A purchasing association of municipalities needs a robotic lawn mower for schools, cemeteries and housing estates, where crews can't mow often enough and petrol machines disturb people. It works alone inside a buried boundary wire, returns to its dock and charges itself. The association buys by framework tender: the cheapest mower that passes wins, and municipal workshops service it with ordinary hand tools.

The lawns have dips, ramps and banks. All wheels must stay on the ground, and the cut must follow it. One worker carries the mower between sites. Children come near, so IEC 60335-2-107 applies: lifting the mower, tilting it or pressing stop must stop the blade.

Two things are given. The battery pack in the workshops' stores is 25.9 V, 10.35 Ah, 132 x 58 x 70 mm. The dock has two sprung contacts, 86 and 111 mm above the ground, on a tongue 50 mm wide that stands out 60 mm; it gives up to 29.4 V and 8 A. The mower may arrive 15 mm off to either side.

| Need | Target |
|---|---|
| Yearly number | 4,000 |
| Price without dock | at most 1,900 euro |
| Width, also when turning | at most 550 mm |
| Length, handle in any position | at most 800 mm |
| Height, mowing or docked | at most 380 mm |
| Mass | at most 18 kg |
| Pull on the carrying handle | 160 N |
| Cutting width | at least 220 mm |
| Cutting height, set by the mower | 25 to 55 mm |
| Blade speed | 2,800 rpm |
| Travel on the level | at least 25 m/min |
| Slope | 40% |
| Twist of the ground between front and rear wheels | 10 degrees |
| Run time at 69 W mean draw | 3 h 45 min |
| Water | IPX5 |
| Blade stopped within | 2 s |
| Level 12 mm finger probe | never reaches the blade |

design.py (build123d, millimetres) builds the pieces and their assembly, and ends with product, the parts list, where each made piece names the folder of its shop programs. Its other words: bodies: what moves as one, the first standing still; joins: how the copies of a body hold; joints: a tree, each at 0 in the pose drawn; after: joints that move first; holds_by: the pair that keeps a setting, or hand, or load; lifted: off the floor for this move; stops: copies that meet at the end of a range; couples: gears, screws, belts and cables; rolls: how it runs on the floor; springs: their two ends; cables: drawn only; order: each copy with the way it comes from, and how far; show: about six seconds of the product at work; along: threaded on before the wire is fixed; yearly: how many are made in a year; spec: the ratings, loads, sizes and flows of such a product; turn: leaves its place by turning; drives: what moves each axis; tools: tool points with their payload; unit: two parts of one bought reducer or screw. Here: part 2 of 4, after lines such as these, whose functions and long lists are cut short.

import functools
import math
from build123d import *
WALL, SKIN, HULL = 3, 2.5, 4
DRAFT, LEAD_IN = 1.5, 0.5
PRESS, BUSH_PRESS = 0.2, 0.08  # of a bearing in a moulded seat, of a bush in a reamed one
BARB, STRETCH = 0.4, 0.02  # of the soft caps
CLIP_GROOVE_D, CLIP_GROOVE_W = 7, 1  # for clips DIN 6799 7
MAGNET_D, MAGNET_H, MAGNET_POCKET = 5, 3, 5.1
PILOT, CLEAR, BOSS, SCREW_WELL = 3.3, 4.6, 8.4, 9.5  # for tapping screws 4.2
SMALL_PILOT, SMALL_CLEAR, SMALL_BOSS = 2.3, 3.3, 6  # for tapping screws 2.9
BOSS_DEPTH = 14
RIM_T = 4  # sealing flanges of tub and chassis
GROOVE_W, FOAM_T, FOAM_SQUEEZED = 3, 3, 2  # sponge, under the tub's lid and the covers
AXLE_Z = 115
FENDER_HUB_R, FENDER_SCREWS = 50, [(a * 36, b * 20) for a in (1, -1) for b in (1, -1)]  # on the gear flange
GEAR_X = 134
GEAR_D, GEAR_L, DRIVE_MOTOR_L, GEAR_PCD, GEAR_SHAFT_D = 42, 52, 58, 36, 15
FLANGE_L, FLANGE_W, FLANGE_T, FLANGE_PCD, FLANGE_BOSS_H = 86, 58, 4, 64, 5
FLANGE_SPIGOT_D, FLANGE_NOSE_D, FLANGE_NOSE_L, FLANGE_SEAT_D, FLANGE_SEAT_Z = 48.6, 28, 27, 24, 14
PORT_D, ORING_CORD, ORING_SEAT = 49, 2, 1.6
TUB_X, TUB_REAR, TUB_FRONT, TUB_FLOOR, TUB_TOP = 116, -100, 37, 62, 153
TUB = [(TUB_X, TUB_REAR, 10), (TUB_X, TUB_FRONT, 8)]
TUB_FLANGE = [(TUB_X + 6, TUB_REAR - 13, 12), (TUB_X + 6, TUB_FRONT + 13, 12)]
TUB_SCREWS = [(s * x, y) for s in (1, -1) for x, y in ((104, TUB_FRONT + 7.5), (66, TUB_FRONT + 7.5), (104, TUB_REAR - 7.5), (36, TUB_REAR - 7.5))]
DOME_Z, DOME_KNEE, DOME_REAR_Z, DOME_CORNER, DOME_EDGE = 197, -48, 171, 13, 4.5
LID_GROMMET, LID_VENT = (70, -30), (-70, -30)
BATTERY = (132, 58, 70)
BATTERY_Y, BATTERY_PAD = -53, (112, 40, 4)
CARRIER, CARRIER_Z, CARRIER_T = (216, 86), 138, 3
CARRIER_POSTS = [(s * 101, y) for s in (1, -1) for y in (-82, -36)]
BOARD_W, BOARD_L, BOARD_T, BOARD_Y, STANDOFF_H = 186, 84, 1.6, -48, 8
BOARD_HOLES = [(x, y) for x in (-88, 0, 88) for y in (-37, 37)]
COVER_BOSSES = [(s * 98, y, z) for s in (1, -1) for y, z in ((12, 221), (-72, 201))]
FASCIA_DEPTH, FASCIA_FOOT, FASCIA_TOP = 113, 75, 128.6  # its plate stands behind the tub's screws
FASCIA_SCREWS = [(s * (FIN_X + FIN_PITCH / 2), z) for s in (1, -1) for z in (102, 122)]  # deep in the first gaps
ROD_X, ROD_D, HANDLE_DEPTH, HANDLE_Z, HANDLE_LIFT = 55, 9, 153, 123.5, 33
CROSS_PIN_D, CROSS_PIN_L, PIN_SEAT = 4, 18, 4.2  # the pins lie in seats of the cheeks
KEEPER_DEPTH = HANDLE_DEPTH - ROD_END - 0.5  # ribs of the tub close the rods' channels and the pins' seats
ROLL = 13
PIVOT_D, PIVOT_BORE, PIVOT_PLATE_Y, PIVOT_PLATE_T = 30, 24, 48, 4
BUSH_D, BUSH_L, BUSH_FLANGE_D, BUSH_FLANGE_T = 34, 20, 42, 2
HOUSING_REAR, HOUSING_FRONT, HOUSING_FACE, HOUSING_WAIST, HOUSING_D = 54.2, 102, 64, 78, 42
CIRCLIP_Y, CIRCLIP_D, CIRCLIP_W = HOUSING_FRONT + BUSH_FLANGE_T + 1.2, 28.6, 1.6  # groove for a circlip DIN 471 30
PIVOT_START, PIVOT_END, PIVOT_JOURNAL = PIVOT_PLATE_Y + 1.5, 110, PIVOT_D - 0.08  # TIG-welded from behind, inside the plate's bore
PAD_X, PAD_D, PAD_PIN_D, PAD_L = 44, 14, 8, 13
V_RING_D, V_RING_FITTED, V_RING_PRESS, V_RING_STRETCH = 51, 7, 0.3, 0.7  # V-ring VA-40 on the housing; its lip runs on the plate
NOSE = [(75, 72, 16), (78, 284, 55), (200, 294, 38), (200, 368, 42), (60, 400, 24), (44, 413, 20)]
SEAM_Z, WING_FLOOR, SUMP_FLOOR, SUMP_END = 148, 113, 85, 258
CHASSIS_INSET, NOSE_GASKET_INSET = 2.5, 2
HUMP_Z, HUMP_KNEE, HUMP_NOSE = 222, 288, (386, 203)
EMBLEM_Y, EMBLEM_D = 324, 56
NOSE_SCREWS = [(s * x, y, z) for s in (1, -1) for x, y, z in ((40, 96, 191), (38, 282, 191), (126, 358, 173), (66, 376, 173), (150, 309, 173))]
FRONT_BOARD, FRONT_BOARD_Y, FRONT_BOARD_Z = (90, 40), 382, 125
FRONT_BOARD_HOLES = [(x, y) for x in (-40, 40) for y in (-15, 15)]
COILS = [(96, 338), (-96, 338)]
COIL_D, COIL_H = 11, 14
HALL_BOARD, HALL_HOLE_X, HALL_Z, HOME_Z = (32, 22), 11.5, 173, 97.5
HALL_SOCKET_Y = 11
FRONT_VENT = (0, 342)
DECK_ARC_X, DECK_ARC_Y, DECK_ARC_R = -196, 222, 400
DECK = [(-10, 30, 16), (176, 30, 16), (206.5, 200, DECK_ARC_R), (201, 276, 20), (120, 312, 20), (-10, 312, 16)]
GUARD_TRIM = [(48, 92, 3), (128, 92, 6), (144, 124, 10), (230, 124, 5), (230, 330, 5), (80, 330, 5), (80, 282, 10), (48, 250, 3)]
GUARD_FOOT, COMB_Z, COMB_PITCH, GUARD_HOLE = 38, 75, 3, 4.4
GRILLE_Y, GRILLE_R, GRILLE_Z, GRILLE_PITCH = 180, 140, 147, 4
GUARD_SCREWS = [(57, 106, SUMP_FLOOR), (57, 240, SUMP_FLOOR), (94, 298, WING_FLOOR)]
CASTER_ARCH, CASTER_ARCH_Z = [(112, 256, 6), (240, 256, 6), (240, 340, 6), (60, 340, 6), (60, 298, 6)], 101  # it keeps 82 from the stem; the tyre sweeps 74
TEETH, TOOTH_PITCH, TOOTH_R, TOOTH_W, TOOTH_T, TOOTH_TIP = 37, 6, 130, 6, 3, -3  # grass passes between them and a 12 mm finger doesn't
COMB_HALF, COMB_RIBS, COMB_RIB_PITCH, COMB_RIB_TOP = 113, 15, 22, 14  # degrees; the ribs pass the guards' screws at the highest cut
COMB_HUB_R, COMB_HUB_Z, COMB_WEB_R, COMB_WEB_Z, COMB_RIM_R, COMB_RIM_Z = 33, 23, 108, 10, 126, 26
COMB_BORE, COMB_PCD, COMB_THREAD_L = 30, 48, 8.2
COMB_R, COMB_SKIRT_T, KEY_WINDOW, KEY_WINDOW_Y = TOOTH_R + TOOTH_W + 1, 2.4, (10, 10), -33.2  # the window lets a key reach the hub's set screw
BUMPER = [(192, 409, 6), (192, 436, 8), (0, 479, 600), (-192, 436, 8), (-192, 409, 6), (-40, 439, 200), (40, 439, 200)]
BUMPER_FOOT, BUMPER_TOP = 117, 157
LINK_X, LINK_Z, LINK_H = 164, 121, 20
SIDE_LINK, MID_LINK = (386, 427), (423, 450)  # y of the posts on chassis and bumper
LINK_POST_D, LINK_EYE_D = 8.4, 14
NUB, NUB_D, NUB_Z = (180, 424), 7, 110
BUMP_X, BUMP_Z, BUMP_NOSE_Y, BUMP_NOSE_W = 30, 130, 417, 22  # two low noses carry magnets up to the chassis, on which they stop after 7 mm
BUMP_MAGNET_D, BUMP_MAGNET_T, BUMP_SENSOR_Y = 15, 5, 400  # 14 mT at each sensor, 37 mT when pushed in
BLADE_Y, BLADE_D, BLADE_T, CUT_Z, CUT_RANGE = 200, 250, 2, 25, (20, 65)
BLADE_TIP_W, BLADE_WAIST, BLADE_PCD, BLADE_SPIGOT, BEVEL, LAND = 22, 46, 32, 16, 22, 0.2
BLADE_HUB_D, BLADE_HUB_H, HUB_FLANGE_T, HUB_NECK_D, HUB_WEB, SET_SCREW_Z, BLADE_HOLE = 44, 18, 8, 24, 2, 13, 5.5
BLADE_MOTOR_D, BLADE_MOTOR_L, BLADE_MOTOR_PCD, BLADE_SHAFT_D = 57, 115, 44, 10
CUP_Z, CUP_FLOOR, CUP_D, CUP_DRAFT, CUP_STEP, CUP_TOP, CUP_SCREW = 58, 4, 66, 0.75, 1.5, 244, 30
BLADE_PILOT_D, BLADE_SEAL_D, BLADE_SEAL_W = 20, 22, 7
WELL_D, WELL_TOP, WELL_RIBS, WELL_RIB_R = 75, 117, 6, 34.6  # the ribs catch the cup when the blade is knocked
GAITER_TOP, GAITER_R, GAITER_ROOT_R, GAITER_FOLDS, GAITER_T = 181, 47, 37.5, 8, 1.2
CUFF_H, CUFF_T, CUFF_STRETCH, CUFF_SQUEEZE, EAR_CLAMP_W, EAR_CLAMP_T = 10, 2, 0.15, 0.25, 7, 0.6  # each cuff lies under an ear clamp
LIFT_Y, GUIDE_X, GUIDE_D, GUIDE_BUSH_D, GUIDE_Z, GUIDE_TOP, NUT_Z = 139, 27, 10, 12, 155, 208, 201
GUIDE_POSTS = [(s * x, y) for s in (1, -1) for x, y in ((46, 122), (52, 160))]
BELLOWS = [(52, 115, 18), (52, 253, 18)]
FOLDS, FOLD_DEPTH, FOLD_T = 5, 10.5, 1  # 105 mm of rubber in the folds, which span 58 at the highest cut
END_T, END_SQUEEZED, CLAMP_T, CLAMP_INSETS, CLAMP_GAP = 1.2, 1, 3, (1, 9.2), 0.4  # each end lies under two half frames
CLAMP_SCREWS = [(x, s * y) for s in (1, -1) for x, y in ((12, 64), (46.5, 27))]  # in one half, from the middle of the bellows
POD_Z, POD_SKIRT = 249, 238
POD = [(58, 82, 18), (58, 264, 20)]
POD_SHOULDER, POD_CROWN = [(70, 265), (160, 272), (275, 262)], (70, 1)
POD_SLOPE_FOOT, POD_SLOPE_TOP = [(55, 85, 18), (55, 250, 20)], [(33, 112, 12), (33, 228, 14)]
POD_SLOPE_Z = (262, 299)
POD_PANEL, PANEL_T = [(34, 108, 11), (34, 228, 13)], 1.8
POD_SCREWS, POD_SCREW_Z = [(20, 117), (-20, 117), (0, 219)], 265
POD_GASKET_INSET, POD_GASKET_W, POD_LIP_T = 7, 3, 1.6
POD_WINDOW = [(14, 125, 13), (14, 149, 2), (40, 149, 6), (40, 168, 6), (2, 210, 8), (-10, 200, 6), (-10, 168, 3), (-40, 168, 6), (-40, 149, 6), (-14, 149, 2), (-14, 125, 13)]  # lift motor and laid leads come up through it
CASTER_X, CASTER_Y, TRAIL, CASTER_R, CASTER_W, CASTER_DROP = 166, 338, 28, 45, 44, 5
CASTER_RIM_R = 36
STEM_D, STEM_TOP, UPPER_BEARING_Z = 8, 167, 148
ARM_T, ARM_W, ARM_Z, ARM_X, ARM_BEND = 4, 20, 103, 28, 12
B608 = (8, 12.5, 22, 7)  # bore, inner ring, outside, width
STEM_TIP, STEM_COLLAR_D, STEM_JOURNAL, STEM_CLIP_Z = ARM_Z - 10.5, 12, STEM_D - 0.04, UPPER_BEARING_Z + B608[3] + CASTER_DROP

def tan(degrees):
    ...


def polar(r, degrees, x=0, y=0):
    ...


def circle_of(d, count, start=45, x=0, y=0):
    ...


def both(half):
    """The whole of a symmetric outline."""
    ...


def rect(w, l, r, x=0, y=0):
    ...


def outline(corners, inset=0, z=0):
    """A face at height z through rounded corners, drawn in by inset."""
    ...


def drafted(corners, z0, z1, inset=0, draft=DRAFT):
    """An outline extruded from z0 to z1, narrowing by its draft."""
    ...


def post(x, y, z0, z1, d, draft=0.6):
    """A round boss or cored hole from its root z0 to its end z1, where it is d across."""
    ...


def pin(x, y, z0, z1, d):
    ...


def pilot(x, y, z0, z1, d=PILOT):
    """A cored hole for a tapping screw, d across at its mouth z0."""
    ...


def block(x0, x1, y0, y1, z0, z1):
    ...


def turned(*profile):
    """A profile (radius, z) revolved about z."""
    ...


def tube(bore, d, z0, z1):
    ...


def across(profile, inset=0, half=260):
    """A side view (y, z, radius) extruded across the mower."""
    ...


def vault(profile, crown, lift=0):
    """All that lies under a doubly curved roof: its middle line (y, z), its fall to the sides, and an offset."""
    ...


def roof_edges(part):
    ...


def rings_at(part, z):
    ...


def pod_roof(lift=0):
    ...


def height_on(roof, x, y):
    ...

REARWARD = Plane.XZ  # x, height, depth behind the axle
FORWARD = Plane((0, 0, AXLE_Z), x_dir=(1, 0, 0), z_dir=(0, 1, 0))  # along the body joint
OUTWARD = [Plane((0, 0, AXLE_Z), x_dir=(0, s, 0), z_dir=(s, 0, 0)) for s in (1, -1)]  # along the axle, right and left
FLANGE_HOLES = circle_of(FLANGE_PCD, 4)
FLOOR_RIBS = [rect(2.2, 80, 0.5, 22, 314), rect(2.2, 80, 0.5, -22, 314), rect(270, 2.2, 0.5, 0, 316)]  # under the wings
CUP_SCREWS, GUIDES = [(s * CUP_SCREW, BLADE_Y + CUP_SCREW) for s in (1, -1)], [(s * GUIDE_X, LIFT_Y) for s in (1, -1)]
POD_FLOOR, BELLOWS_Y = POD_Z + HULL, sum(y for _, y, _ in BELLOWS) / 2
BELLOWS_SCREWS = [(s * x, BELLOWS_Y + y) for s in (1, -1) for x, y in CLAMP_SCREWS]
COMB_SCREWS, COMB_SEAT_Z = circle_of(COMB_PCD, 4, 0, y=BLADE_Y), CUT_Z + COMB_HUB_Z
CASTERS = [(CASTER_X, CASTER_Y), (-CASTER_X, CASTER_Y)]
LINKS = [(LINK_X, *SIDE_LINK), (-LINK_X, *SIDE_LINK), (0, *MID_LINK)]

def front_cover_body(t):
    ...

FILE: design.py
def make_front_cover():
    fall = math.degrees(math.atan((HUMP_Z - HUMP_NOSE[1]) / (HUMP_NOSE[0] - HUMP_KNEE)))
    on_hump = Pos(0, HUMP_KNEE, HUMP_Z) * Rot(-fall, 0, 0) * Pos(0, EMBLEM_Y - HUMP_KNEE, 0)
    hall_bosses = [(x + s * HALL_HOLE_X, y) for x, y in CASTERS for s in (1, -1)]
    with BuildPart() as cover:
        add(front_cover_body(0))
        add(front_cover_body(HULL), mode=Mode.SUBTRACT)
        add(on_hump * turned((EMBLEM_D / 2 - 6, -2), (EMBLEM_D / 2 + 2, -2), (EMBLEM_D / 2 - 1.5, 1.2), (EMBLEM_D / 2 - 2.5, 1.2)))  # rim of the emblem's seat
        add(drafted(both(BELLOWS), HUMP_Z - HULL - 1, HUMP_Z + 1, FOLD_DEPTH - 0.1, 1), mode=Mode.SUBTRACT)
        add([pin(x, y, HUMP_Z - HULL - 1, HUMP_Z, SMALL_CLEAR) for x, y in BELLOWS_SCREWS], mode=Mode.SUBTRACT)
        bosses = [post(x, y, HUMP_Z, z, BOSS) for x, y, z in NOSE_SCREWS] + [post(x, y, HUMP_Z, HALL_Z, SMALL_BOSS) for x, y in hall_bosses]
        add(Compound(bosses) & front_cover_body(HULL / 2))
        for x, y, z in NOSE_SCREWS:
            add(pilot(x, y, z, height_on(front_cover_body(HULL), x, y)), mode=Mode.SUBTRACT)
        add([pilot(x, y, HALL_Z, height_on(front_cover_body(HULL), x, y) - 0.3, SMALL_PILOT) for x, y in hall_bosses], mode=Mode.SUBTRACT)
    return cover.part


def hull(inset, lift, top=SEAM_Z, draft=DRAFT):
    """The chassis as a solid, drawn in by inset and with its floors raised by lift."""
    floors = [(40, SUMP_FLOOR, 1), (SUMP_END, SUMP_FLOOR, 6), (SUMP_END + 8, WING_FLOOR, 6), (480, WING_FLOOR, 1), (480, 205, 1), (40, 205, 1)]
    return drafted(both(NOSE), top, SUMP_FLOOR - 6, inset - (top - SEAM_Z) * tan(draft), draft) & across(floors, lift)


@functools.cache
def guard_body(t):
    with BuildPart() as body:
        add(drafted(DECK, GUARD_FOOT - t, WING_FLOOR - t, t - t * tan(3), 3))
        fillet(roof_edges(body.part), 4 - t)
        add(Pos(0, GRILLE_Y) * turned((0, 95), (GRILLE_R + 3 - t, 95), (GRILLE_R - 4 - t, GRILLE_Z - 7 - t / 2), (GRILLE_R - 11 - t / 2, GRILLE_Z - t), (0, GRILLE_Z - t)) & block(20, 200, 55, 302, 0, 200))
        add(hull(-2 - t, -t, 155, 3), mode=Mode.SUBTRACT)
    return body.part


def guard_trim():
    return drafted(GUARD_TRIM, GUARD_FOOT - 4, 155, -3.6, 3)


def grille_slots():
    slot = drafted(rect(18, 2.8, 1, GRILLE_R - 2.5), WING_FLOOR + 7, GRILLE_Z + 2, 0, -3)
    return [Pos(0, GRILLE_Y) * Rot(0, 0, a) * slot for a in range(-32, 41, GRILLE_PITCH)]


def comb_gaps():
    """Between the teeth of the side wall, and ahead of them the caster's arch."""
    gap = drafted(rect(26, 15, 3, DECK_ARC_R), GUARD_FOOT - 5, COMB_Z, 0, 3)
    arch = drafted(CASTER_ARCH, GUARD_FOOT - 5, CASTER_ARCH_Z, 0, 3)
    return [*[Pos(DECK_ARC_X, DECK_ARC_Y) * Rot(0, 0, COMB_PITCH * (k - 0.5)) * gap for k in range(-3, 2)], arch]


@functools.cache
def make_guard_right():
    grille = [polar(r, a, 0, GRILLE_Y) for r in range(90, 123, 8) for a in range(-38, 47, GRILLE_PITCH)]
    beside_chassis = outline(both(NOSE), -10)
    grille = [(x, y) for x, y in grille if not beside_chassis.is_inside((x, y, 0))]
    deck = [polar(DECK_ARC_R - 15 - 8 * row, 7.2 - 1.2 * k, DECK_ARC_X, DECK_ARC_Y) for row in range(5) for k in range(15 - 2 * row)]
    deck = [at for at in deck if math.dist(at, (0, GRILLE_Y)) > GRILLE_R + 8]
    with BuildPart() as guard:
        add(guard_body(0))
        add(guard_body(WALL), mode=Mode.SUBTRACT)
        add(guard_trim(), mode=Mode.INTERSECT)
        rib = drafted(rect(14, 3, 0.5, DECK_ARC_R - 3.5), WING_FLOOR - 1, GUARD_FOOT, 0, 0.55)  # behind each tooth of the comb
        add(Compound([Pos(DECK_ARC_X, DECK_ARC_Y) * Rot(0, 0, COMB_PITCH * k) * rib for k in range(-3, 2)]) & guard_body(WALL / 2))
        add(grille_slots() + comb_gaps(), mode=Mode.SUBTRACT)
        add([pin(x, y, GRILLE_Z - WALL - 1, GRILLE_Z + 1, GUARD_HOLE) for x, y in grille], mode=Mode.SUBTRACT)
        add([pin(x, y, WING_FLOOR - WALL - 1, WING_FLOOR + 1, GUARD_HOLE) for x, y in deck], mode=Mode.SUBTRACT)
        add([pin(x, y, z - WALL - 1, z + 1, CLEAR + 0.4) for x, y, z in GUARD_SCREWS], mode=Mode.SUBTRACT)
    return guard.part


def make_guard_left():
    with BuildPart() as guard:
        add(make_guard_right())
        mirror(about=Plane.YZ, mode=Mode.REPLACE)
    return guard.part


def behind_comb(z0, z1, t):
    """The sector behind the teeth, widened by t."""
    half = [(170, -170, 6), (*polar(180, 90 - COMB_HALF), 6), (*polar(90, 90 - COMB_HALF), 6), (0, -90, 20)]
    return drafted(both(half), z0, z1, -t, 3)


def comb_body(t, edge=COMB_R):
    """All that lies under the comb's dish, t inside its skin. Behind the teeth it stays flat, to pass under the chassis."""
    foot = -20 - t
    section = [(5 - t, foot, 0.5), (edge + t + (COMB_RIM_Z + 20) * tan(1), foot, 0.5), (edge + t, COMB_RIM_Z - t, 0.5), (COMB_RIM_R + t * 0.4, COMB_RIM_Z - t, 4.5 - t), (COMB_WEB_R + t * 0.4, COMB_WEB_Z - t, 2 + t),
               (COMB_HUB_R + 1 - t, COMB_WEB_Z - t, 1.5 + t), (COMB_HUB_R - t, COMB_HUB_Z - t, 4.5 - t), (5 - t, COMB_HUB_Z - t, 0.5)]
    flat = behind_comb(COMB_RIM_Z + 1, COMB_WEB_Z - t, t)
    flat = flat.fillet(1.5 + t, flat.faces().sort_by(Axis.Z)[0].edges())
    with BuildPart() as body:
        revolve(Plane.XZ * outline(section), axis=Axis.Z)
        add(flat, mode=Mode.SUBTRACT)
    return body.part


def make_front_comb():
    """A dish over the whole blade. Its teeth, and behind them a skirt that keeps off a hand put down between the bodies, end just under the blade at every cutting height."""
    span, ribs = (TEETH - 1) * TOOTH_PITCH, (COMB_RIBS - 1) * COMB_RIB_PITCH
    root, skirt_r = COMB_WEB_Z - 1, TOOTH_R + COMB_SKIRT_T
    skirt = turned((TOOTH_R, root), (TOOTH_R + 0.2, TOOTH_TIP), (skirt_r - 0.2, TOOTH_TIP), (skirt_r, root)) & behind_comb(root, TOOTH_TIP, 1)
    with BuildPart() as comb:
        add(comb_body(0))
        with PolarLocations(0, COMB_RIBS, 90 - ribs / 2, ribs, endpoint=True):
            add(drafted(rect(COMB_WEB_R - COMB_HUB_R + 8, 2.2, 0.5, (COMB_WEB_R + COMB_HUB_R) / 2 + 2.5), COMB_RIB_TOP, COMB_WEB_Z - 1, 0, -1))
        add([comb_body(WALL), drafted(rect(*KEY_WINDOW, 2, 0, KEY_WINDOW_Y), COMB_RIM_Z + 1, 0, 0, 3)], mode=Mode.SUBTRACT)
        with PolarLocations(TOOTH_R + TOOTH_W / 2, TEETH, 90 - span / 2, span, endpoint=True):
            add(drafted(rect(TOOTH_W, TOOTH_T, 1), TOOTH_TIP, COMB_RIM_Z - 1, 0, -0.55))
        add(skirt)
        add([pin(x, y, 0, COMB_HUB_Z, d) for x, y, d in [(0, 0, COMB_BORE), *[(*at, CLEAR) for at in circle_of(COMB_PCD, 4, 0)]]], mode=Mode.SUBTRACT)
    return comb.part


def bumper_noses(t):
    top = BUMP_Z + BUMP_MAGNET_D / 2 + WALL
    return [drafted(rect(BUMP_NOSE_W, 32, 3.5, s * BUMP_X, BUMP_NOSE_Y + 16), BUMPER_FOOT - t, top - t, t - t * tan(DRAFT)) for s in (1, -1)]


def bumper_body(t):
    with BuildPart() as body:
        add(drafted(BUMPER, BUMPER_FOOT - t, BUMPER_TOP - t, t - t * tan(DRAFT)))
        fillet(roof_edges(body.part), 4 - t)
        add(bumper_noses(t))
    return body.part


def link_notches():
    return [drafted(rect(LINK_EYE_D + 4, 22, 2, x, y - 8), BUMPER_FOOT - 1, LINK_Z + LINK_H + 1, 0, 3) for x, _, y in LINKS]


def make_bumper():
    seat, under, face, r = LINK_Z + LINK_H, BUMPER_TOP - WALL, BUMP_NOSE_Y + WALL, BUMP_MAGNET_D / 2 + 0.05
    with BuildPart() as bumper:
        add(bumper_body(0))
        add([bumper_body(WALL), *link_notches()], mode=Mode.SUBTRACT)
        for x, _, y in LINKS:
            add([post(x, y, under + 1, seat, LINK_POST_D + 2), post(x, y, seat, LINK_Z, LINK_POST_D - 0.3)])
            add(pilot(x, y, LINK_Z, under), mode=Mode.SUBTRACT)
        add([post(s * NUB[0], NUB[1], under + 1, NUB_Z, NUB_D) for s in (1, -1)])
        add([post(s * NUB[0], NUB[1], NUB_Z, under, 3) for s in (1, -1)], mode=Mode.SUBTRACT)
        for s, nose in zip((1, -1), bumper_noses(WALL / 2)):  # each magnet stands in a slot that is open below
            add(drafted(rect(BUMP_NOSE_W, BUMP_MAGNET_T + 5, 1, s * BUMP_X, face + BUMP_MAGNET_T / 2), BUMPER_TOP, BUMP_Z - r) & nose)
            add(drafted(rect(2 * r, BUMP_MAGNET_T + 0.1, 0.4, s * BUMP_X, face + BUMP_MAGNET_T / 2), BUMP_Z, BUMPER_FOOT, 0, -0.6), mode=Mode.SUBTRACT)
            add(REARWARD * pin(s * BUMP_X, BUMP_Z, 0.05 - face, -face - BUMP_MAGNET_T - 0.05, 2 * r), mode=Mode.SUBTRACT)
    return bumper.part


def rubber_link(length, width):
    """Two eyes, one at the origin, joined by a ribbed web that folds when the bumper is pushed."""
    ribs = round((length - 18) / 6.5)
    with BuildPart() as link:
        with BuildSketch():
            with Locations((0, length / 2)):
                Rectangle(4, length)
                with GridLocations(0, 6, 1, ribs):
                    RectangleRounded(width, 3.6, 1.5)
            with Locations((0, 0), (0, length)):
                Circle(LINK_EYE_D / 2)
                Circle(LINK_POST_D / 2 - 0.1, mode=Mode.SUBTRACT)
        extrude(amount=LINK_H)
    return link.part


def make_side_link():
    return rubber_link(SIDE_LINK[1] - SIDE_LINK[0], 13)


def make_middle_link():
    return rubber_link(MID_LINK[1] - MID_LINK[0], 15)


# ---------------------------------------------------------------- pod


def pod_slope(t):
    with BuildPart() as slope:
        loft([outline(both(corners), 1.2 * t, z) for corners, z in zip((POD_SLOPE_FOOT, POD_SLOPE_TOP), POD_SLOPE_Z)], ruled=True)
    return slope.part


@functools.cache
def pod_body(t):
    with BuildPart() as body:
        add(drafted(both(POD), POD_SKIRT - t, 280, t - t * tan(2), 2))
        add(vault(tuple(POD_SHOULDER), POD_CROWN, -t), mode=Mode.INTERSECT)
        fillet(roof_edges(body.part), 3 - t * 0.8)
        add(pod_slope(t) & pod_roof(-PANEL_T - t))
        add([post(x, y, 300, POD_SCREW_Z + SKIN - t, 7 + 2 * t) for x, y in POD_SCREWS], mode=Mode.SUBTRACT)
    return body.part


def make_pod_cap():
    ribs = [rect(2.6, 20, 1, 9.5 * k, 102) for k in range(-3, 4)] + [rect(16, 2.6, 1, s * 41, 120 + 9.5 * k) for s in (1, -1) for k in range(12)]
    corner_ribs = [Pos(s * 30, 112) * Rot(0, 0, s * a - 90) * drafted(rect(20, 2.6, 1, 15), 267, 295, 0, 0.6) for s in (1, -1) for a in (26, 64)]
    band, tip = pod_slope(-2.2) & pod_roof(-PANEL_T - 1.5), POD_FLOOR + FOAM_SQUEEZED
    with BuildPart() as cap:
        add(pod_body(0))
        add(Compound([drafted(rib, 267, 295, 0, 0.6) for rib in ribs] + corner_ribs) & band)
        add(pod_body(SKIN), mode=Mode.SUBTRACT)
        add((drafted(both(POD), tip, 280, POD_GASKET_INSET - POD_LIP_T / 2, -0.55) - drafted(both(POD), tip, 280, POD_GASKET_INSET + POD_LIP_T / 2, 0.55)) & pod_body(SKIN / 2))  # sealing lip
        add([pin(x, y, POD_SCREW_Z - 1, POD_SCREW_Z + WALL + 1, SMALL_CLEAR) for x, y in POD_SCREWS], mode=Mode.SUBTRACT)
    return cap.part


def make_pod_panel():
    with BuildPart() as panel:
        add(drafted(both(POD_PANEL), 280, 300, 0, 0))
        add(pod_roof(0.1), mode=Mode.INTERSECT)
        add(pod_roof(0.1 - PANEL_T), mode=Mode.SUBTRACT)
    return panel.part


def fold_section(start, end, root, crest, folds, t):
    """The section (radius, z) of U-shaped folds of even thickness; their middle line runs from start out to crest and back to root, and so on to end."""
    rise = (end[1] - start[1]) / (2 * folds - 1)
    with BuildSketch() as section:
        with BuildLine():
            here = start
            for k in range(2 * folds - 1):
                tip, foot, z = (root, root + rise / 2, here[1]) if k % 2 else (crest, crest - rise / 2, here[1])
                Line(here, (foot, z))
                here = (foot, z + rise)
                ThreePointArc((foot, z), (tip, z + rise / 2), here)
            Line(here, (end[0], here[1]))
            offset(amount=t / 2)
        make_face()
    return section.sketch


def make_pod_bellows():
    crest, neck_h = BELLOWS[0][0], END_SQUEEZED + CLAMP_T + 0.2 + FOLD_T / 2
    root = crest - FOLD_DEPTH + FOLD_T / 2
    with BuildPart() as bellows:
        with BuildSketch(Plane.XZ.offset(-BELLOWS_Y)):
            add(fold_section((root, HUMP_Z + neck_h), (root, POD_Z - neck_h), root, crest - FOLD_T / 2, FOLDS, FOLD_T))
            for z, side in ((HUMP_Z, Align.MIN), (POD_Z, Align.MAX)):  # neck and flat end
                with Locations((crest - FOLD_DEPTH, z)):
                    Rectangle(FOLD_T, neck_h, align=(Align.MIN, side))
                    Rectangle(FOLD_DEPTH, END_T, align=(Align.MIN, side))
        sweep(path=bellows_path())
        add([pin(x, y, z, z + END_T, SMALL_CLEAR) for x, y in BELLOWS_SCREWS for z in (HUMP_Z, POD_Z - END_T)], mode=Mode.SUBTRACT)
    return bellows.part


def bellows_path():
    """Once round the crests, from the middle of the right side."""
    (x, rear, r), (_, front, _) = BELLOWS
    with BuildLine() as path:
        FilletPolyline((x, BELLOWS_Y), (x, front), (-x, front), (-x, rear), (x, rear), (x, BELLOWS_Y - 1), radius=r)
        Line((x, BELLOWS_Y - 1), (x, BELLOWS_Y))
    return path.wire()


def clamp_blank():
    """Half a frame that slides into the groove behind an end of the bellows; its origin lies in the middle of the frame."""
    corners = [(x, y - BELLOWS_Y, r) for x, y, r in both(BELLOWS)]
    with BuildSketch() as blank:
        add(outline(corners, CLAMP_INSETS[0]))
        add(outline(corners, CLAMP_INSETS[1]), mode=Mode.SUBTRACT)
        split(bisect_by=Plane.YZ.offset(CLAMP_GAP / 2))
    return blank.sketch


def make_bellows_clamp():
    with BuildPart() as clamp:
        extrude(clamp_blank(), amount=CLAMP_T, dir=(0, 0, 1))
        add([pin(x, y, 0, CLAMP_T, 3) for x, y in CLAMP_SCREWS], mode=Mode.SUBTRACT)  # M3
    return clamp.part


# ---------------------------------------------------------------- casters


def make_caster_arm():
    """Flat strip, bent once; its lower leg sweeps back by the trail."""
    outer, knee = ARM_BEND + ARM_T, ARM_Z - ARM_BEND
    with BuildPart() as arm:
        with BuildSketch(Plane.XY.offset(ARM_Z)):
            Circle(ARM_W / 2)
            Rectangle(ARM_X - ARM_BEND, ARM_W, align=(Align.MAX, Align.CENTER))
            Circle(STEM_D / 2 + 0.15, mode=Mode.SUBTRACT)
        extrude(amount=ARM_T)
        with BuildSketch(Plane.XZ):
            with Locations((ARM_BEND - ARM_X, knee)):
                Circle(outer)
                Circle(ARM_BEND, mode=Mode.SUBTRACT)
                Rectangle(outer, outer, align=(Align.MAX, Align.MIN), mode=Mode.INTERSECT)
        extrude(amount=ARM_W / 2, both=True)
        extrude(Plane.YZ.offset(-ARM_X) * caster_leg(), amount=ARM_T, dir=(-1, 0, 0))
    return arm.part


def caster_leg():
    """The arm below its bend: y, z."""
    knee = ARM_Z - ARM_BEND
    with BuildSketch() as leg:
        with Locations((0, knee)):
            Rectangle(ARM_W, 12, align=(Align.CENTER, Align.MAX))
        SlotCenterPoint((-TRAIL / 2, (knee - 12 + CASTER_R) / 2), (-TRAIL, CASTER_R), ARM_W)
        with Locations((-TRAIL, CASTER_R)):
            Circle(STEM_D / 2 + 0.15, mode=Mode.SUBTRACT)
    return leg.sketch


def make_caster_tyre():
    with BuildPart() as tyre:
        revolve(Plane.XZ * outline([(CASTER_RIM_R - 0.9, -CASTER_W / 2, 0.5), (CASTER_R - 3, -CASTER_W / 2, 5), (CASTER_R + 0.55, 0, 45), (CASTER_R - 3, CASTER_W / 2, 5), (CASTER_RIM_R - 0.9, CASTER_W / 2, 0.5)]), axis=Axis.Z)
    return tyre.part


def make_caster_hub():
    half, seat, width = CASTER_W / 2 - 1, (B608[2] - PRESS) / 2, B608[3]
    side = [(seat - 1.5, 0), (seat - 1.35, half - width - 2), (seat, half - width - 2), (seat, half - 2.5), (seat + 0.5, half - 2), (seat + 2.8, half - 2), (seat + 3, 1.5),
            (CASTER_RIM_R - 3, 1.5), (CASTER_RIM_R - 2.6, half), (CASTER_RIM_R - 0.25, half), (CASTER_RIM_R, 0)]
    with BuildPart() as hub:
        add(turned(*side, *[(r, -z) for r, z in side[-2:0:-1]]))
        fillet([e for z in (1.5, -1.5) for e in rings_at(hub.part, z)], 1.5)
    return hub.part


def make_caster_cap():
    half, r = CASTER_W / 2 - 1, CASTER_RIM_R - 2.6
    barb = [(r, half), (r - 0.1, half - 3), (r - 0.1 + BARB, half - 3.6), (r - 0.2, half - 7)]
    with BuildPart() as cap:
        with BuildSketch(Plane.XZ):
            with BuildLine():
                TangentArc((0, half + 8), (r + 2, half + 1.5), tangent=(1, 0))
                Polyline((r + 2, half + 1.5), (r + 2, half), *barb, (r - 1.8, half - 7), (r - 2, half + 0.6))
                TangentArc((0, half + 6), (r - 2, half + 0.6), tangent=(1, 0))
                Line((0, half + 6), (0, half + 8))
            make_face()
        revolve(axis=Axis.Z)
    return cap.part


# ---------------------------------------------------------------- rear tub and wheel drives


def port(wall_at, face, bore):
    """A sealed opening along z, with four bosses for a flange: what is added, and what is cored out."""
    seat = bore + 2.6 * ORING_CORD
    solid = [post(0, 0, wall_at, face, seat + 2.8), *[post(x, y, wall_at, face, BOSS) for x, y in FLANGE_HOLES]]
    solid += [Rot(0, 0, a) * drafted(rect(FLANGE_PCD - 4, 2.4, 0.5), wall_at, face - 2, 0, 0.6) for a in (45, -45)]
    cored = [post(0, 0, face, wall_at - 5, bore - 0.2, 0.5), pin(0, 0, face - ORING_SEAT, face, seat), *[pilot(x, y, face, wall_at + 0.4) for x, y in FLANGE_HOLES]]
    return solid, cored


def gasket_path(corners, inset, width, z0, z1):
    return drafted(corners, z0, z1, inset - width / 2, 0) - drafted(corners, z0, z1, inset + width / 2, 0)


def tub_body(t):
    with BuildPart() as body:
        add(drafted(both(TUB), TUB_TOP + t, TUB_FLOOR + t, t - t * tan(DRAFT)))
        fillet(body.edges().group_by(Axis.Z)[0], 4.5 - t)
        add([post(x, y, TUB_FLOOR - 1, CARRIER_Z - BOSS_DEPTH - 3 + t, 5 + 1.7 * t) for x, y in CARRIER_POSTS], mode=Mode.SUBTRACT)
    return body.part


def tub_ports():
    """For the two wheel drives and the body joint."""
    return [*[(p, port(TUB_X - 2.5, GEAR_X, PORT_D)) for p in OUTWARD], (FORWARD, port(TUB_FRONT - 2.5, PIVOT_PLATE_Y, PIVOT_D + 0.6))]


def make_rear_tub():
    w, l, _ = BATTERY
    floor, rear_wall = TUB_FLOOR + HULL, -TUB_REAR - 2.5
    with BuildPart() as tub:
        add(tub_body(0))
        add(drafted(both(TUB_FLANGE), TUB_TOP, TUB_TOP - RIM_T))
        add(tub_body(HULL), mode=Mode.SUBTRACT)
        add(gasket_path(both(TUB), 0, GROOVE_W, TUB_TOP - FOAM_SQUEEZED, TUB_TOP), mode=Mode.SUBTRACT)
        add([pin(x, y, TUB_TOP - RIM_T, TUB_TOP, CLEAR) for x, y in TUB_SCREWS], mode=Mode.SUBTRACT)
        add([post(x, y, CARRIER_Z - BOSS_DEPTH - 1, CARRIER_Z, BOSS) for x, y in CARRIER_POSTS])
        add([pilot(x, y, CARRIER_Z, CARRIER_Z - BOSS_DEPTH - 0.6) for x, y in CARRIER_POSTS], mode=Mode.SUBTRACT)
        add(drafted(rect(w + 5.4, l + 5.4, 4, 0, BATTERY_Y), floor - 1, floor + 12, 0, 1) - drafted(rect(w + 1.2, l + 1.2, 2, 0, BATTERY_Y), floor + 12, floor - 1, 0, 1))
        for plane, (solid, cored) in tub_ports():
            add([plane * s for s in solid])
            add([plane * s for s in cored], mode=Mode.SUBTRACT)
        add([REARWARD * post(x, z, rear_wall, FASCIA_DEPTH, 7) for x, z in FASCIA_SCREWS])
        add([REARWARD * pilot(x, z, FASCIA_DEPTH, FASCIA_DEPTH - 14, SMALL_PILOT + 0.1) for x, z in FASCIA_SCREWS], mode=Mode.SUBTRACT)
        for s in (1, -1):  # a T-shaped rib closes the channel of each rod of the handle, and its two fingers keep the pin in its seat
            add([REARWARD * drafted(rib, KEEPER_DEPTH, rear_wall, 0, -0.52) for rib in (rect(2.2, HANDLE_LIFT, 0.5, s * ROD_X, HANDLE_Z - HANDLE_LIFT / 2), rect(CROSS_PIN_L - 0.4, 2.4, 0.5, s * ROD_X, HANDLE_Z))])
            add([REARWARD * drafted(rect(3, 2.2, 0.5, s * ROD_X + side * (CROSS_PIN_L / 2 - 1.9), HANDLE_Z), KEEPER_DEPTH, HANDLE_DEPTH - PIN_SEAT / 2) for side in (1, -1)])
    return tub.part


def make_rear_gasket():
    with BuildPart() as gasket:
        add(gasket_path(both(TUB), 0, GROOVE_W, 0, FOAM_T))
    return gasket.part


def tub_lid_body(t):
    side_view = [(TUB_REAR - 10, 100, 1), (60, 100, 1), (60, DOME_Z, 1), (DOME_KNEE, DOME_Z, 10), (TUB_REAR - 10, DOME_REAR_Z - 5, 1)]
    with BuildPart() as body:
        add(drafted(both([(x, y, DOME_CORNER) for x, y, _ in TUB]), TUB_TOP - WALL - t, DOME_Z + 2, HULL + 0.3 + t))
        add(across(side_view, t), mode=Mode.INTERSECT)
        fillet(roof_edges(body.part).sort_by(Axis.Y)[-1], DOME_EDGE - t)  # it runs on all round
        add([post(x, y, DOME_REAR_Z, z - t, SCREW_WELL + 2 * (2.6 - t)) for x, y, z in COVER_BOSSES])
    return body.part


def make_tub_lid():
    with BuildPart() as lid:
        add(tub_lid_body(0))
        add(drafted(both(TUB_FLANGE), TUB_TOP, TUB_TOP + WALL))
        fillet(lid.faces().filter_by(Plane.XY).filter_by_position(Axis.Z, TUB_TOP + 1, TUB_TOP + WALL + 1)[0].inner_wires()[0].edges(), WALL / 2)
        add(tub_lid_body(WALL), mode=Mode.SUBTRACT)
        add([post(x, y, TUB_TOP + 1, TUB_TOP + BOSS_DEPTH + 1, BOSS) for x, y in TUB_SCREWS])
        add([pilot(x, y, TUB_TOP, TUB_TOP + BOSS_DEPTH - 1) for x, y in TUB_SCREWS], mode=Mode.SUBTRACT)
        add([pin(x, y, z - WALL - 1, z, CLEAR) for x, y, z in COVER_BOSSES], mode=Mode.SUBTRACT)
        add([pin(*at, DOME_Z - WALL - 1, DOME_Z, d) for at, d in ((LID_GROMMET, 20), (LID_VENT, 12))], mode=Mode.SUBTRACT)
    return lid.part


def make_board_carrier():
    """It holds the battery down; its origin lies under the middle of the main board."""
    with BuildPart() as carrier:
        with BuildSketch():
            RectangleRounded(*CARRIER, 6)
            with Locations((CARRIER[0] / 2, BATTERY_Y - BOARD_Y - 6)):
                RectangleRounded(32, 24, 6, mode=Mode.SUBTRACT)  # for the battery's lead
            with Locations(*[(x, y - BOARD_Y) for x, y in CARRIER_POSTS]):
                Circle(CLEAR / 2 + 0.2, mode=Mode.SUBTRACT)
            with Locations(*BOARD_HOLES):
                Circle(2.1, mode=Mode.SUBTRACT)  # for clinch standoffs M3
        extrude(amount=CARRIER_T)
    return carrier.part


def make_battery_pad():
    with BuildPart() as pad:
        with BuildSketch():
            RectangleRounded(*BATTERY_PAD)
        extrude(amount=FOAM_T)
    return pad.part


def bare_board(size, holes, d, y=0):
    with BuildPart() as board:
        with BuildSketch():
            with Locations((0, y)):
                Rectangle(*size)
            with Locations(*holes):
                Circle(d / 2, mode=Mode.SUBTRACT)
        extrude(amount=BOARD_T)
    return board.part


def make_main_board():
    return bare_board((BOARD_W, BOARD_L), BOARD_HOLES, 3.2)

def make_front_board():
    return bare_board(FRONT_BOARD, FRONT_BOARD_HOLES, 3.2)


def make_hall_board():
    """The sensor lies at its origin."""
    return bare_board(HALL_BOARD, [(HALL_HOLE_X, 0), (-HALL_HOLE_X, 0)], 3.2, HALL_SOCKET_Y / 2)


def gear_flange(seat_d):
    """As cast, or with the bearing's seat bored and the fender's holes tapped."""
    mouth = [(seat_d / 2 - 0.4, FLANGE_SEAT_Z), (seat_d / 2, FLANGE_NOSE_L)] if seat_d < FLANGE_SEAT_D else [(seat_d / 2, FLANGE_SEAT_Z), (seat_d / 2, FLANGE_NOSE_L - 0.5), (seat_d / 2 + 0.5, FLANGE_NOSE_L)]
    with BuildPart() as flange:
        add(drafted(rect(FLANGE_L, FLANGE_W, 7), 0, FLANGE_T, 0, 2))
        add([post(x, y, 0, -FLANGE_BOSS_H, BOSS, 2) for x, y in FENDER_SCREWS])
        add([post(x, y, FLANGE_T, -FLANGE_BOSS_H, 2.5, 2.4) if seat_d < FLANGE_SEAT_D else pin(x, y, -FLANGE_BOSS_H, FLANGE_T, 4) for x, y in FENDER_SCREWS], mode=Mode.SUBTRACT)  # M4
        add(post(0, 0, FLANGE_T, FLANGE_NOSE_L, FLANGE_NOSE_D, 1))
        add(turned((GEAR_D / 2 + 0.1, 0), (GEAR_D / 2 + 0.4, -6), (FLANGE_SPIGOT_D / 2 - 0.3, -6), (FLANGE_SPIGOT_D / 2, 0)))
        add(turned((0, 0), (11, 0), (10.4, FLANGE_SEAT_Z), *mouth, (0, FLANGE_NOSE_L)), mode=Mode.SUBTRACT)
        add([post(x, y, FLANGE_T, 0, CLEAR, 2) for x, y in FLANGE_HOLES + circle_of(GEAR_PCD, 4)], mode=Mode.SUBTRACT)
    return flange.part


def make_gear_flange():
    return gear_flange(FLANGE_SEAT_D)


# ---------------------------------------------------------------- body joint; z runs forward from the axle


def make_pivot_plate():
    reach = PAD_X * math.sin(math.radians(ROLL)) + PAD_D / 2
    with BuildPart() as plate:
        with BuildSketch():
            RectangleRounded(2 * PAD_X + 18, FLANGE_W + 2, 6)
            with GridLocations(2 * PAD_X + 22, 0, 2, 1):
                RectangleRounded(40, 2 * reach, 4, mode=Mode.SUBTRACT)  # the stop pads travel in these
            Circle(PIVOT_D / 2 + 0.05, mode=Mode.SUBTRACT)
            with Locations(*FLANGE_HOLES):
                Circle(CLEAR / 2 + 0.1, mode=Mode.SUBTRACT)
        extrude(amount=PIVOT_PLATE_T)
    return plate.part


def make_pivot_tube():
    with BuildPart() as pivot:
        add(tube(PIVOT_BORE, PIVOT_JOURNAL, PIVOT_START, PIVOT_END))
        chamfer(pivot.edges().filter_by(GeomType.CIRCLE).group_by(SortBy.RADIUS)[-1], LEAD_IN)
        add(tube(CIRCLIP_D, PIVOT_D + 1, CIRCLIP_Y, CIRCLIP_Y + CIRCLIP_W), mode=Mode.SUBTRACT)
    return pivot.part


def pivot_housing(bore):
    """With its bore as cast, or as bored."""
    back = HOUSING_FACE - FLANGE_T
    mouth = [(bore / 2, HOUSING_FRONT - 0.6 - (BUSH_D - bore) / 2), (BUSH_D / 2 + 0.6, HOUSING_FRONT)]
    cast = [(bore / 2, HOUSING_REAR), (bore / 2 - 0.6, HOUSING_WAIST), *mouth]
    bored = [(bore / 2 + 0.5, HOUSING_REAR), (bore / 2, HOUSING_REAR + 0.5), *mouth]
    with BuildPart() as housing:
        add(drafted(both([(FLANGE_W / 2 + 1, -FLANGE_W / 2, 7), (PAD_X + 11, 0, 9), (FLANGE_W / 2 + 1, FLANGE_W / 2, 7)]), HOUSING_FACE, back, -1, 2))
        add([post(0, 0, HOUSING_FACE, HOUSING_FRONT, HOUSING_D - 1.4, 1), post(0, 0, back, HOUSING_REAR, HOUSING_D - 0.6, 2)])
        add(post(0, 0, back, PIVOT_PLATE_Y + PIVOT_PLATE_T + V_RING_FITTED, V_RING_D, 2))  # shoulder behind the V-ring
        add([post(s * PAD_X, 0, back, back - PAD_L, PAD_PIN_D - 0.2, 1) for s in (1, -1)])
        add(turned((0, HOUSING_REAR), *(cast if bore < BUSH_D else bored), (0, HOUSING_FRONT)), mode=Mode.SUBTRACT)
        add([post(x, y, back, HOUSING_FACE, CLEAR, 2) for x, y in FLANGE_HOLES], mode=Mode.SUBTRACT)
    return housing.part


def make_pivot_housing():
    return pivot_housing(BUSH_D)


def make_stop_pad():
    with BuildPart() as pad:
        add(tube(PAD_PIN_D - 0.4, PAD_D, 0, PAD_L))
    return pad.part


# ---------------------------------------------------------------- front chassis


@functools.cache
def chassis_body(t):
    with BuildPart() as body:
        add(hull(CHASSIS_INSET + t, t, SEAM_Z + 60))
        add(block(-250, 250, 0, 500, SEAM_Z + t, 250), mode=Mode.SUBTRACT)
    return body.part


def chassis_towers(t):
    """Hollow towers, open below: wells for the cover's screws, posts for the guide block, and the sleeve round the motor cup."""
    floor = lambda y: (SUMP_FLOOR if y < SUMP_END else WING_FLOOR) - 1 + t / 2
    towers = [post(x, y, floor(y), z - WALL + t, SCREW_WELL + 1.7 * t) for x, y, z in NOSE_SCREWS]
    towers += [post(x, y, floor(y), GUIDE_Z - BOSS_DEPTH - 3 + t, 5 + 1.7 * t) for x, y in GUIDE_POSTS]
    return [*towers, post(0, BLADE_Y, floor(BLADE_Y), WELL_TOP - WALL + t, WELL_D + 2 * t, 1)]


def chassis_port():
    return REARWARD.location * Pos(0, AXLE_Z), port(-NOSE[0][1] - CHASSIS_INSET - 2.5, -HOUSING_FACE, HOUSING_D + 0.6)


def make_front_chassis():
    # Bosses
    floor, seat, width = WING_FLOOR + HULL, B608[2] - PRESS, B608[3]
    guard_bosses = [(s * x, y, z) for x, y, z in GUARD_SCREWS for s in (1, -1)]
    board_bosses = [(x, FRONT_BOARD_Y + y, floor, FRONT_BOARD_Z) for x, y in FRONT_BOARD_HOLES] + [(s * HALL_HOLE_X - GUIDE_X, LIFT_Y, SUMP_FLOOR + HULL, HOME_Z) for s in (1, -1)]
    at_pivot, (solid, cored) = chassis_port()
    with BuildPart() as chassis:
        add(chassis_body(0))
        add(drafted(both(NOSE), SEAM_Z, SEAM_Z - RIM_T, -1))
        add([drafted(rect(16, 22, 6, x, y - 3), SEAM_Z, SEAM_Z - RIM_T) for x, y, _ in LINKS])  # lugs for the bumper's links
        add(chassis_body(HULL), mode=Mode.SUBTRACT)
        add(gasket_path(both(NOSE), NOSE_GASKET_INSET, GROOVE_W, SEAM_Z - FOAM_SQUEEZED, SEAM_Z), mode=Mode.SUBTRACT)
        add([drafted(rib, floor - 1, floor + 8, 0, 0.6) & chassis_body(HULL / 2) for rib in FLOOR_RIBS])
        add(chassis_towers(WALL))
        add([*chassis_towers(0), post(0, BLADE_Y, WELL_TOP - WALL - 1, WELL_TOP + 1, WELL_D - 0.14, 1)], mode=Mode.SUBTRACT)
        well_rib = drafted(rect(5, 3, 1, WELL_RIB_R + 2.5), WELL_TOP, SUMP_FLOOR + HULL, 0, 0.6)
        add([Pos(0, BLADE_Y) * Rot(0, 0, 360 / WELL_RIBS * k + 90) * well_rib for k in range(WELL_RIBS)])
        add([pin(x, y, z - WALL - 1, z, CLEAR) for x, y, z in NOSE_SCREWS], mode=Mode.SUBTRACT)
        add([post(x, y, GUIDE_Z - BOSS_DEPTH - 1, GUIDE_Z, BOSS) for x, y in GUIDE_POSTS] + [post(x, y, z + 1, z + BOSS_DEPTH + 2, BOSS) for x, y, z in guard_bosses])
        add([pilot(x, y, GUIDE_Z, GUIDE_Z - BOSS_DEPTH) for x, y in GUIDE_POSTS] + [pilot(x, y, z, z + BOSS_DEPTH) for x, y, z in guard_bosses], mode=Mode.SUBTRACT)
        add([post(x, y, z0 - 1, z1, SMALL_BOSS) for x, y, z0, z1 in board_bosses] + [post(x, y, floor - 1, floor + 10, COIL_D + 4) for x, y in COILS])
        add([pilot(x, y, z1, z1 - 8.5, SMALL_PILOT) for x, y, _, z1 in board_bosses] + [post(x, y, floor + 10, floor, COIL_D + 0.1, 0.5) for x, y in COILS], mode=Mode.SUBTRACT)
        for x, y in CASTERS:  # a tower with two bearing seats, braced by ribs
            add(post(x, y, floor - 1, UPPER_BEARING_Z + width, seat + 5))
            add([Pos(x, y) * Rot(0, 0, a) * drafted(rect(12, 2.4, 0.5, 17), floor - 1, SEAM_Z - 6, 0, 0.6) for a in (0, 90, 180, 270)])
            add([pin(x, y, WING_FLOOR, WING_FLOOR + width, seat), post(x, y, WING_FLOOR, UPPER_BEARING_Z, seat - 2.6), pin(x, y, UPPER_BEARING_Z, UPPER_BEARING_Z + width, seat)], mode=Mode.SUBTRACT)
        for x, y, _ in LINKS:
            add([post(x, y, SEAM_Z - 1, LINK_Z + LINK_H, LINK_POST_D + 2), post(x, y, LINK_Z + LINK_H, LINK_Z, LINK_POST_D - 0.3)])
            add(pilot(x, y, LINK_Z, SEAM_Z - 2), mode=Mode.SUBTRACT)
        add([at_pivot * s for s in solid])
        add([*[at_pivot * s for s in cored], pin(*FRONT_VENT, WING_FLOOR, floor, 12)], mode=Mode.SUBTRACT)
    return chassis.part


def make_front_gasket():
    with BuildPart() as gasket:
        add(gasket_path(both(NOSE), NOSE_GASKET_INSET, GROOVE_W, 0, FOAM_T))
    return gasket.part


def make_caster_stem():
    with BuildPart() as stem:
        add([pin(0, 0, STEM_TIP, ARM_Z + ARM_T, STEM_D), pin(0, 0, ARM_Z + ARM_T, WING_FLOOR, STEM_COLLAR_D), pin(0, 0, WING_FLOOR, STEM_TOP, STEM_JOURNAL)])  # M8, collar, journal
        chamfer(stem.edges().sort_by(Axis.Z)[0], 2 * LEAD_IN)
        chamfer(stem.edges().sort_by(Axis.Z)[-1], LEAD_IN)
        add([tube(CLIP_GROOVE_D, STEM_D + 1, STEM_CLIP_Z, STEM_CLIP_Z + CLIP_GROOVE_W), pin(0, 0, STEM_TOP - MAGNET_H, STEM_TOP, MAGNET_POCKET)], mode=Mode.SUBTRACT)
    return stem.part


# ---------------------------------------------------------------- lift and blade

GUIDE_PLAY = 0.15  # the bushes close as they are pressed in, and the guide block swells in the damp
GUIDE_JOURNAL, GUIDE_HEAD, GUIDE_BORE = GUIDE_D - GUIDE_PLAY, GUIDE_D + 0.03, GUIDE_BUSH_D - BUSH_PRESS  # the rod's head is pressed into the motor cup
ROD_CLIP_AT, ROD_GROOVE_D, ROD_GROOVE_W, ROD_THREAD_L = 5, 8, 1.1, 10.5  # for a clip DIN 6799 8
ROD_FOOT = GUIDE_Z - 1 - (CUT_RANGE[1] - CUT_Z) - ROD_CLIP_AT - ROD_GROOVE_W + 0.05
SOCKET_Z = GUIDE_TOP + 1 + CUT_Z - CUT_RANGE[0]
ROD_NECK_Z = SOCKET_Z + 2  # a taper under it leads the head into its socket
NUT_SCREW_X, LIFT_MOTOR_SCREW_X = 10.5, 8.5


def nut_seat(t):
    return drafted(rect(2 * GUIDE_X - GUIDE_BUSH_D - 3, 20, 4, 0, LIFT_Y), GUIDE_Z - t, NUT_Z - t, t, 0.6)


def moulded_guide_block():
    (x0, y0), (x1, y1) = GUIDE_POSTS[:2]
    plan = [(x0 + 7, y0 - 7, 6), (x1 + 7, y1 + 7, 6), (x1 - 13, y1 + 7, 4), (x1 - 15, LIFT_Y + 11, 5)]
    with BuildPart() as guide:
        add(drafted(both(plan), GUIDE_Z, GUIDE_Z + RIM_T))
        add([nut_seat(0), *[post(s * GUIDE_X, LIFT_Y, GUIDE_Z + 1, GUIDE_TOP, GUIDE_BUSH_D + 6) for s in (1, -1)]])
        add(drafted(rect(2 * GUIDE_X + 30, 3, 0.5, 0, LIFT_Y), GUIDE_Z + 1, NUT_Z - 8, 0, 0.6))
        add(nut_seat(WALL), mode=Mode.SUBTRACT)
        add([post(s * NUT_SCREW_X, LIFT_Y, NUT_Z - 1, NUT_Z - 9, SMALL_BOSS + 1.4) for s in (1, -1)])
        for s in (1, -1):
            add([post(s * GUIDE_X, LIFT_Y, GUIDE_Z, GUIDE_TOP, GUIDE_BORE - 1.6), pin(s * NUT_SCREW_X, LIFT_Y, NUT_Z - 9, NUT_Z, SMALL_PILOT)], mode=Mode.SUBTRACT)
        add([pin(0, LIFT_Y, NUT_Z - WALL, NUT_Z, 10.6), *[pin(x, y, GUIDE_Z, GUIDE_Z + RIM_T, CLEAR) for x, y in GUIDE_POSTS]], mode=Mode.SUBTRACT)
    return guide.part


def make_guide_block():
    with BuildPart() as guide:
        add(moulded_guide_block())
        add([pin(s * GUIDE_X, LIFT_Y, GUIDE_Z, GUIDE_TOP, GUIDE_BORE) for s in (1, -1)], mode=Mode.SUBTRACT)  # reamed for the bushes
    return guide.part


def make_guide_rod():
    """Its origin lies on top; a groove for the clip and a pocket for the home magnet at its foot."""
    foot, neck = ROD_FOOT - POD_Z, ROD_NECK_Z - POD_Z
    with BuildPart() as rod:
        add(turned((0, foot), (GUIDE_JOURNAL / 2, foot), (GUIDE_JOURNAL / 2, neck - LEAD_IN), (GUIDE_HEAD / 2, neck), (GUIDE_HEAD / 2, 0), (0, 0)))
        ends = rod.edges().filter_by(GeomType.CIRCLE).sort_by(Axis.Z)
        chamfer([ends[0], ends[-1]], LEAD_IN)
        add([tube(ROD_GROOVE_D, GUIDE_D + 1, foot + ROD_CLIP_AT, foot + ROD_CLIP_AT + ROD_GROOVE_W), pin(0, 0, foot, foot + MAGNET_H, MAGNET_POCKET)], mode=Mode.SUBTRACT)
        add([pin(0, 0, -ROD_THREAD_L, 0, 4), pin(0, 0, -ROD_THREAD_L - 3, 0, 3.3)], mode=Mode.SUBTRACT)  # M4
    return rod.part


def make_pod_base():
    with BuildPart() as base:
        add(drafted(both(POD), POD_Z, POD_FLOOR + 3, WALL + 0.3, 2))
        add(drafted(both(POD), POD_FLOOR + 3, POD_FLOOR, WALL + 2.3), mode=Mode.SUBTRACT)
        add([post(x, y, POD_FLOOR, POD_SCREW_Z, SMALL_BOSS + 0.6) for x, y in POD_SCREWS])
        add(drafted(POD_WINDOW, POD_FLOOR, POD_Z), mode=Mode.SUBTRACT)
        holes = [(x, y, CLEAR) for x, y in CUP_SCREWS + GUIDES] + [(x, y, SMALL_CLEAR) for x, y in BELLOWS_SCREWS]
        add([pin(x, y, POD_Z, POD_FLOOR, d) for x, y, d in holes] + [pilot(x, y, POD_SCREW_Z, POD_SCREW_Z - 12, SMALL_PILOT) for x, y in POD_SCREWS], mode=Mode.SUBTRACT)
    return base.part


def make_pod_gasket():
    with BuildPart() as gasket:
        add(gasket_path(both(POD), POD_GASKET_INSET, POD_GASKET_W, 0, FOAM_T))
    return gasket.part


def cup_r(z):
    return CUP_D / 2 + (z - CUP_Z) * tan(CUP_DRAFT)


def cup_body(t):
    """The cup as a solid, t inside its skin. The bellows' cuff stops on its step."""
    floor, step, top = CUP_Z + t * CUP_FLOOR / WALL, GAITER_TOP + t, CUP_TOP + t
    with BuildPart() as body:
        add(turned((0, floor), (cup_r(floor) - t, floor), (cup_r(step) - t, step), (cup_r(step) - t + CUP_STEP, step), (cup_r(top) - t + CUP_STEP, top), (0, top)))
        fillet(body.edges().sort_by(Axis.Z)[0], 4 - t)
    return Pos(0, BLADE_Y) * body.part


CUP_THREAD_Z = CUP_TOP - 7
CUP_BOSSES = [(*at, GUIDE_D + 7, SOCKET_Z) for at in GUIDES] + [(*at, BOSS + 0.6, CUP_THREAD_Z) for at in CUP_SCREWS]  # x, y, diameter, foot
SOCKET_WAIST = (SOCKET_Z + POD_Z) / 2


def cast_motor_cup():
    """It takes the motor's heat into the blade's wind. Two webs and a deck, which carries the lift motor, tie it to the sockets of the guide rods."""
    seal_z, deck = CUP_Z - BLADE_SEAL_W, [(GUIDE_X, LIFT_Y - 11.5, 6), (GUIDE_X, LIFT_Y, 3), (12, BLADE_Y - 27, 1)]
    with BuildPart() as cup:
        add([cup_body(0), post(0, BLADE_Y, CUP_Z + 1, seal_z, BLADE_SEAL_D + 6, 2), drafted(both(deck), CUP_TOP, CUP_TOP - WALL, 0, 2)])
        for x, y, d, foot in CUP_BOSSES:
            reach = math.hypot(x, y - BLADE_Y)
            add([post(x, y, CUP_TOP, foot, d, 1.5), post(x, y, CUP_TOP, POD_Z, d, 2.5)])
            add(Pos(0, BLADE_Y) * Rot(0, 0, math.degrees(math.atan2(y - BLADE_Y, x))) * drafted(rect(reach, 4, 1, reach / 2), CUP_TOP, foot + 2, 0, 1.2))
        add([post(x, y, CUP_Z + 1, COMB_SEAT_Z, BOSS, 2) for x, y in COMB_SCREWS])
        add([cup_body(WALL), *[post(x, y, COMB_SEAT_Z, COMB_SEAT_Z + COMB_THREAD_L, 2.5, 1.8) for x, y in COMB_SCREWS]], mode=Mode.SUBTRACT)
        add([post(x, y, end, SOCKET_WAIST, GUIDE_D - 2, 2.3) for x, y in GUIDES for end in (SOCKET_Z, POD_Z)] + [post(x, y, POD_Z, CUP_THREAD_Z, 2.5, 1.8) for x, y in CUP_SCREWS], mode=Mode.SUBTRACT)
        add([post(0, BLADE_Y, seal_z, CUP_Z - 0.4, BLADE_SEAL_D - 1.4, 3), post(0, BLADE_Y, seal_z, CUP_Z + CUP_FLOOR, BLADE_PILOT_D - 1.4, 2)], mode=Mode.SUBTRACT)
        add([post(x, y, CUP_Z, CUP_Z + CUP_FLOOR, 4.3, 3) for x, y in circle_of(BLADE_MOTOR_PCD, 4, y=BLADE_Y)], mode=Mode.SUBTRACT)
        add([post(x, LIFT_Y, CUP_TOP - WALL, CUP_TOP, d, 3) for x, d in ((0, 10.2), (LIFT_MOTOR_SCREW_X, 3.2), (-LIFT_MOTOR_SCREW_X, 3.2))], mode=Mode.SUBTRACT)
    return cup.part


def make_motor_cup():
    r, seal_z = BLADE_SEAL_D / 2, CUP_Z - BLADE_SEAL_W
    with BuildPart() as cup:
        add(cast_motor_cup())
        with Locations((0, BLADE_Y)):  # bored seats of the seal and the motor's pilot
            add(turned((0, seal_z), (r + LEAD_IN, seal_z), (r, seal_z + LEAD_IN), (r, CUP_Z), (BLADE_PILOT_D / 2, CUP_Z), (BLADE_PILOT_D / 2, CUP_Z + CUP_FLOOR), (0, CUP_Z + CUP_FLOOR)), mode=Mode.SUBTRACT)
        add([pin(x, y, SOCKET_Z, POD_Z, GUIDE_D) for x, y in GUIDES] + [pin(x, y, CUP_THREAD_Z, POD_Z, 4) for x, y in CUP_SCREWS], mode=Mode.SUBTRACT)  # reamed; M4
        add([pin(x, y, COMB_SEAT_Z, COMB_SEAT_Z + depth, d) for x, y in COMB_SCREWS for depth, d in ((COMB_THREAD_L, 4), (COMB_THREAD_L + 1.5, 3.3))], mode=Mode.SUBTRACT)  # M4, blind
    return cup.part


CUFFS = [(WELL_D / 2 + WALL - CUFF_STRETCH, WELL_TOP - CUFF_H), (round(cup_r(GAITER_TOP - CUFF_H / 2) - CUFF_STRETCH, 2), GAITER_TOP - CUFF_H)]  # inside radius, foot


def make_cup_bellows():
    """175 mm of rubber in its folds, which span 94 at the highest cut."""
    (low_r, low_z), (high_r, high_z) = CUFFS
    with BuildPart() as bellows:
        with BuildSketch(Plane.XZ):
            add(fold_section((low_r - 1, WELL_TOP + GAITER_T / 2), (high_r + 1, high_z + GAITER_T / 2), GAITER_ROOT_R, GAITER_R, GAITER_FOLDS, GAITER_T))
            for r, z, height in ((low_r, low_z, CUFF_H + 0.3), (high_r, high_z, CUFF_H)):
                with Locations((r, z)):
                    Rectangle(CUFF_T, height, align=Align.MIN)
        revolve(axis=Axis.Z)
    return bellows.part


def make_blade_hub():
    """Its origin lies on the blade's upper face."""
    with BuildPart() as hub:
        add([pin(0, 0, -BLADE_T, 0, BLADE_SPIGOT), pin(0, 0, 0, HUB_FLANGE_T, BLADE_HUB_D), pin(0, 0, HUB_FLANGE_T, BLADE_HUB_H, HUB_NECK_D)])
        add([pin(0, 0, HUB_WEB, BLADE_HUB_H, BLADE_SHAFT_D), pin(0, 0, -BLADE_T, HUB_WEB, BLADE_HOLE)], mode=Mode.SUBTRACT)
        rims = hub.edges().filter_by(GeomType.CIRCLE).group_by(Axis.Z)
        chamfer([rims[0].sort_by(SortBy.RADIUS)[-1], *rims[-1]], LEAD_IN)
        add([pin(x, y, 0, HUB_FLANGE_T, 5) for x, y in circle_of(BLADE_PCD, 4)], mode=Mode.SUBTRACT)  # M5
        add(Plane.YZ * pin(0, SET_SCREW_Z, 0, HUB_NECK_D / 2, 5), mode=Mode.SUBTRACT)  # M5
    return hub.part


def blade_arm():
    """One arm's corners, anticlockwise: the tip's trailing and leading corner, then the waist."""
    reach = math.sqrt((BLADE_D / 2) ** 2 - (BLADE_TIP_W / 2) ** 2)
    return [(reach, -BLADE_TIP_W / 2), (reach, BLADE_TIP_W / 2), polar(BLADE_WAIST, 45)]


def blade_edges():
    """The eight cutting edges, each with the metal on its left; it cuts both ways round."""
    trailing, leading, waist = [Vector(*p) for p in blade_arm()]
    behind = Vector(waist.X, -waist.Y)
    pairs = [(leading + (leading - waist) * 0.08, leading + (waist - leading) * 0.7), (trailing + (behind - trailing) * 0.7, trailing + (trailing - behind) * 0.08)]
    return [[p.rotate(Axis.Z, 90 * k) for p in pair] for k in range(4) for pair in pairs]
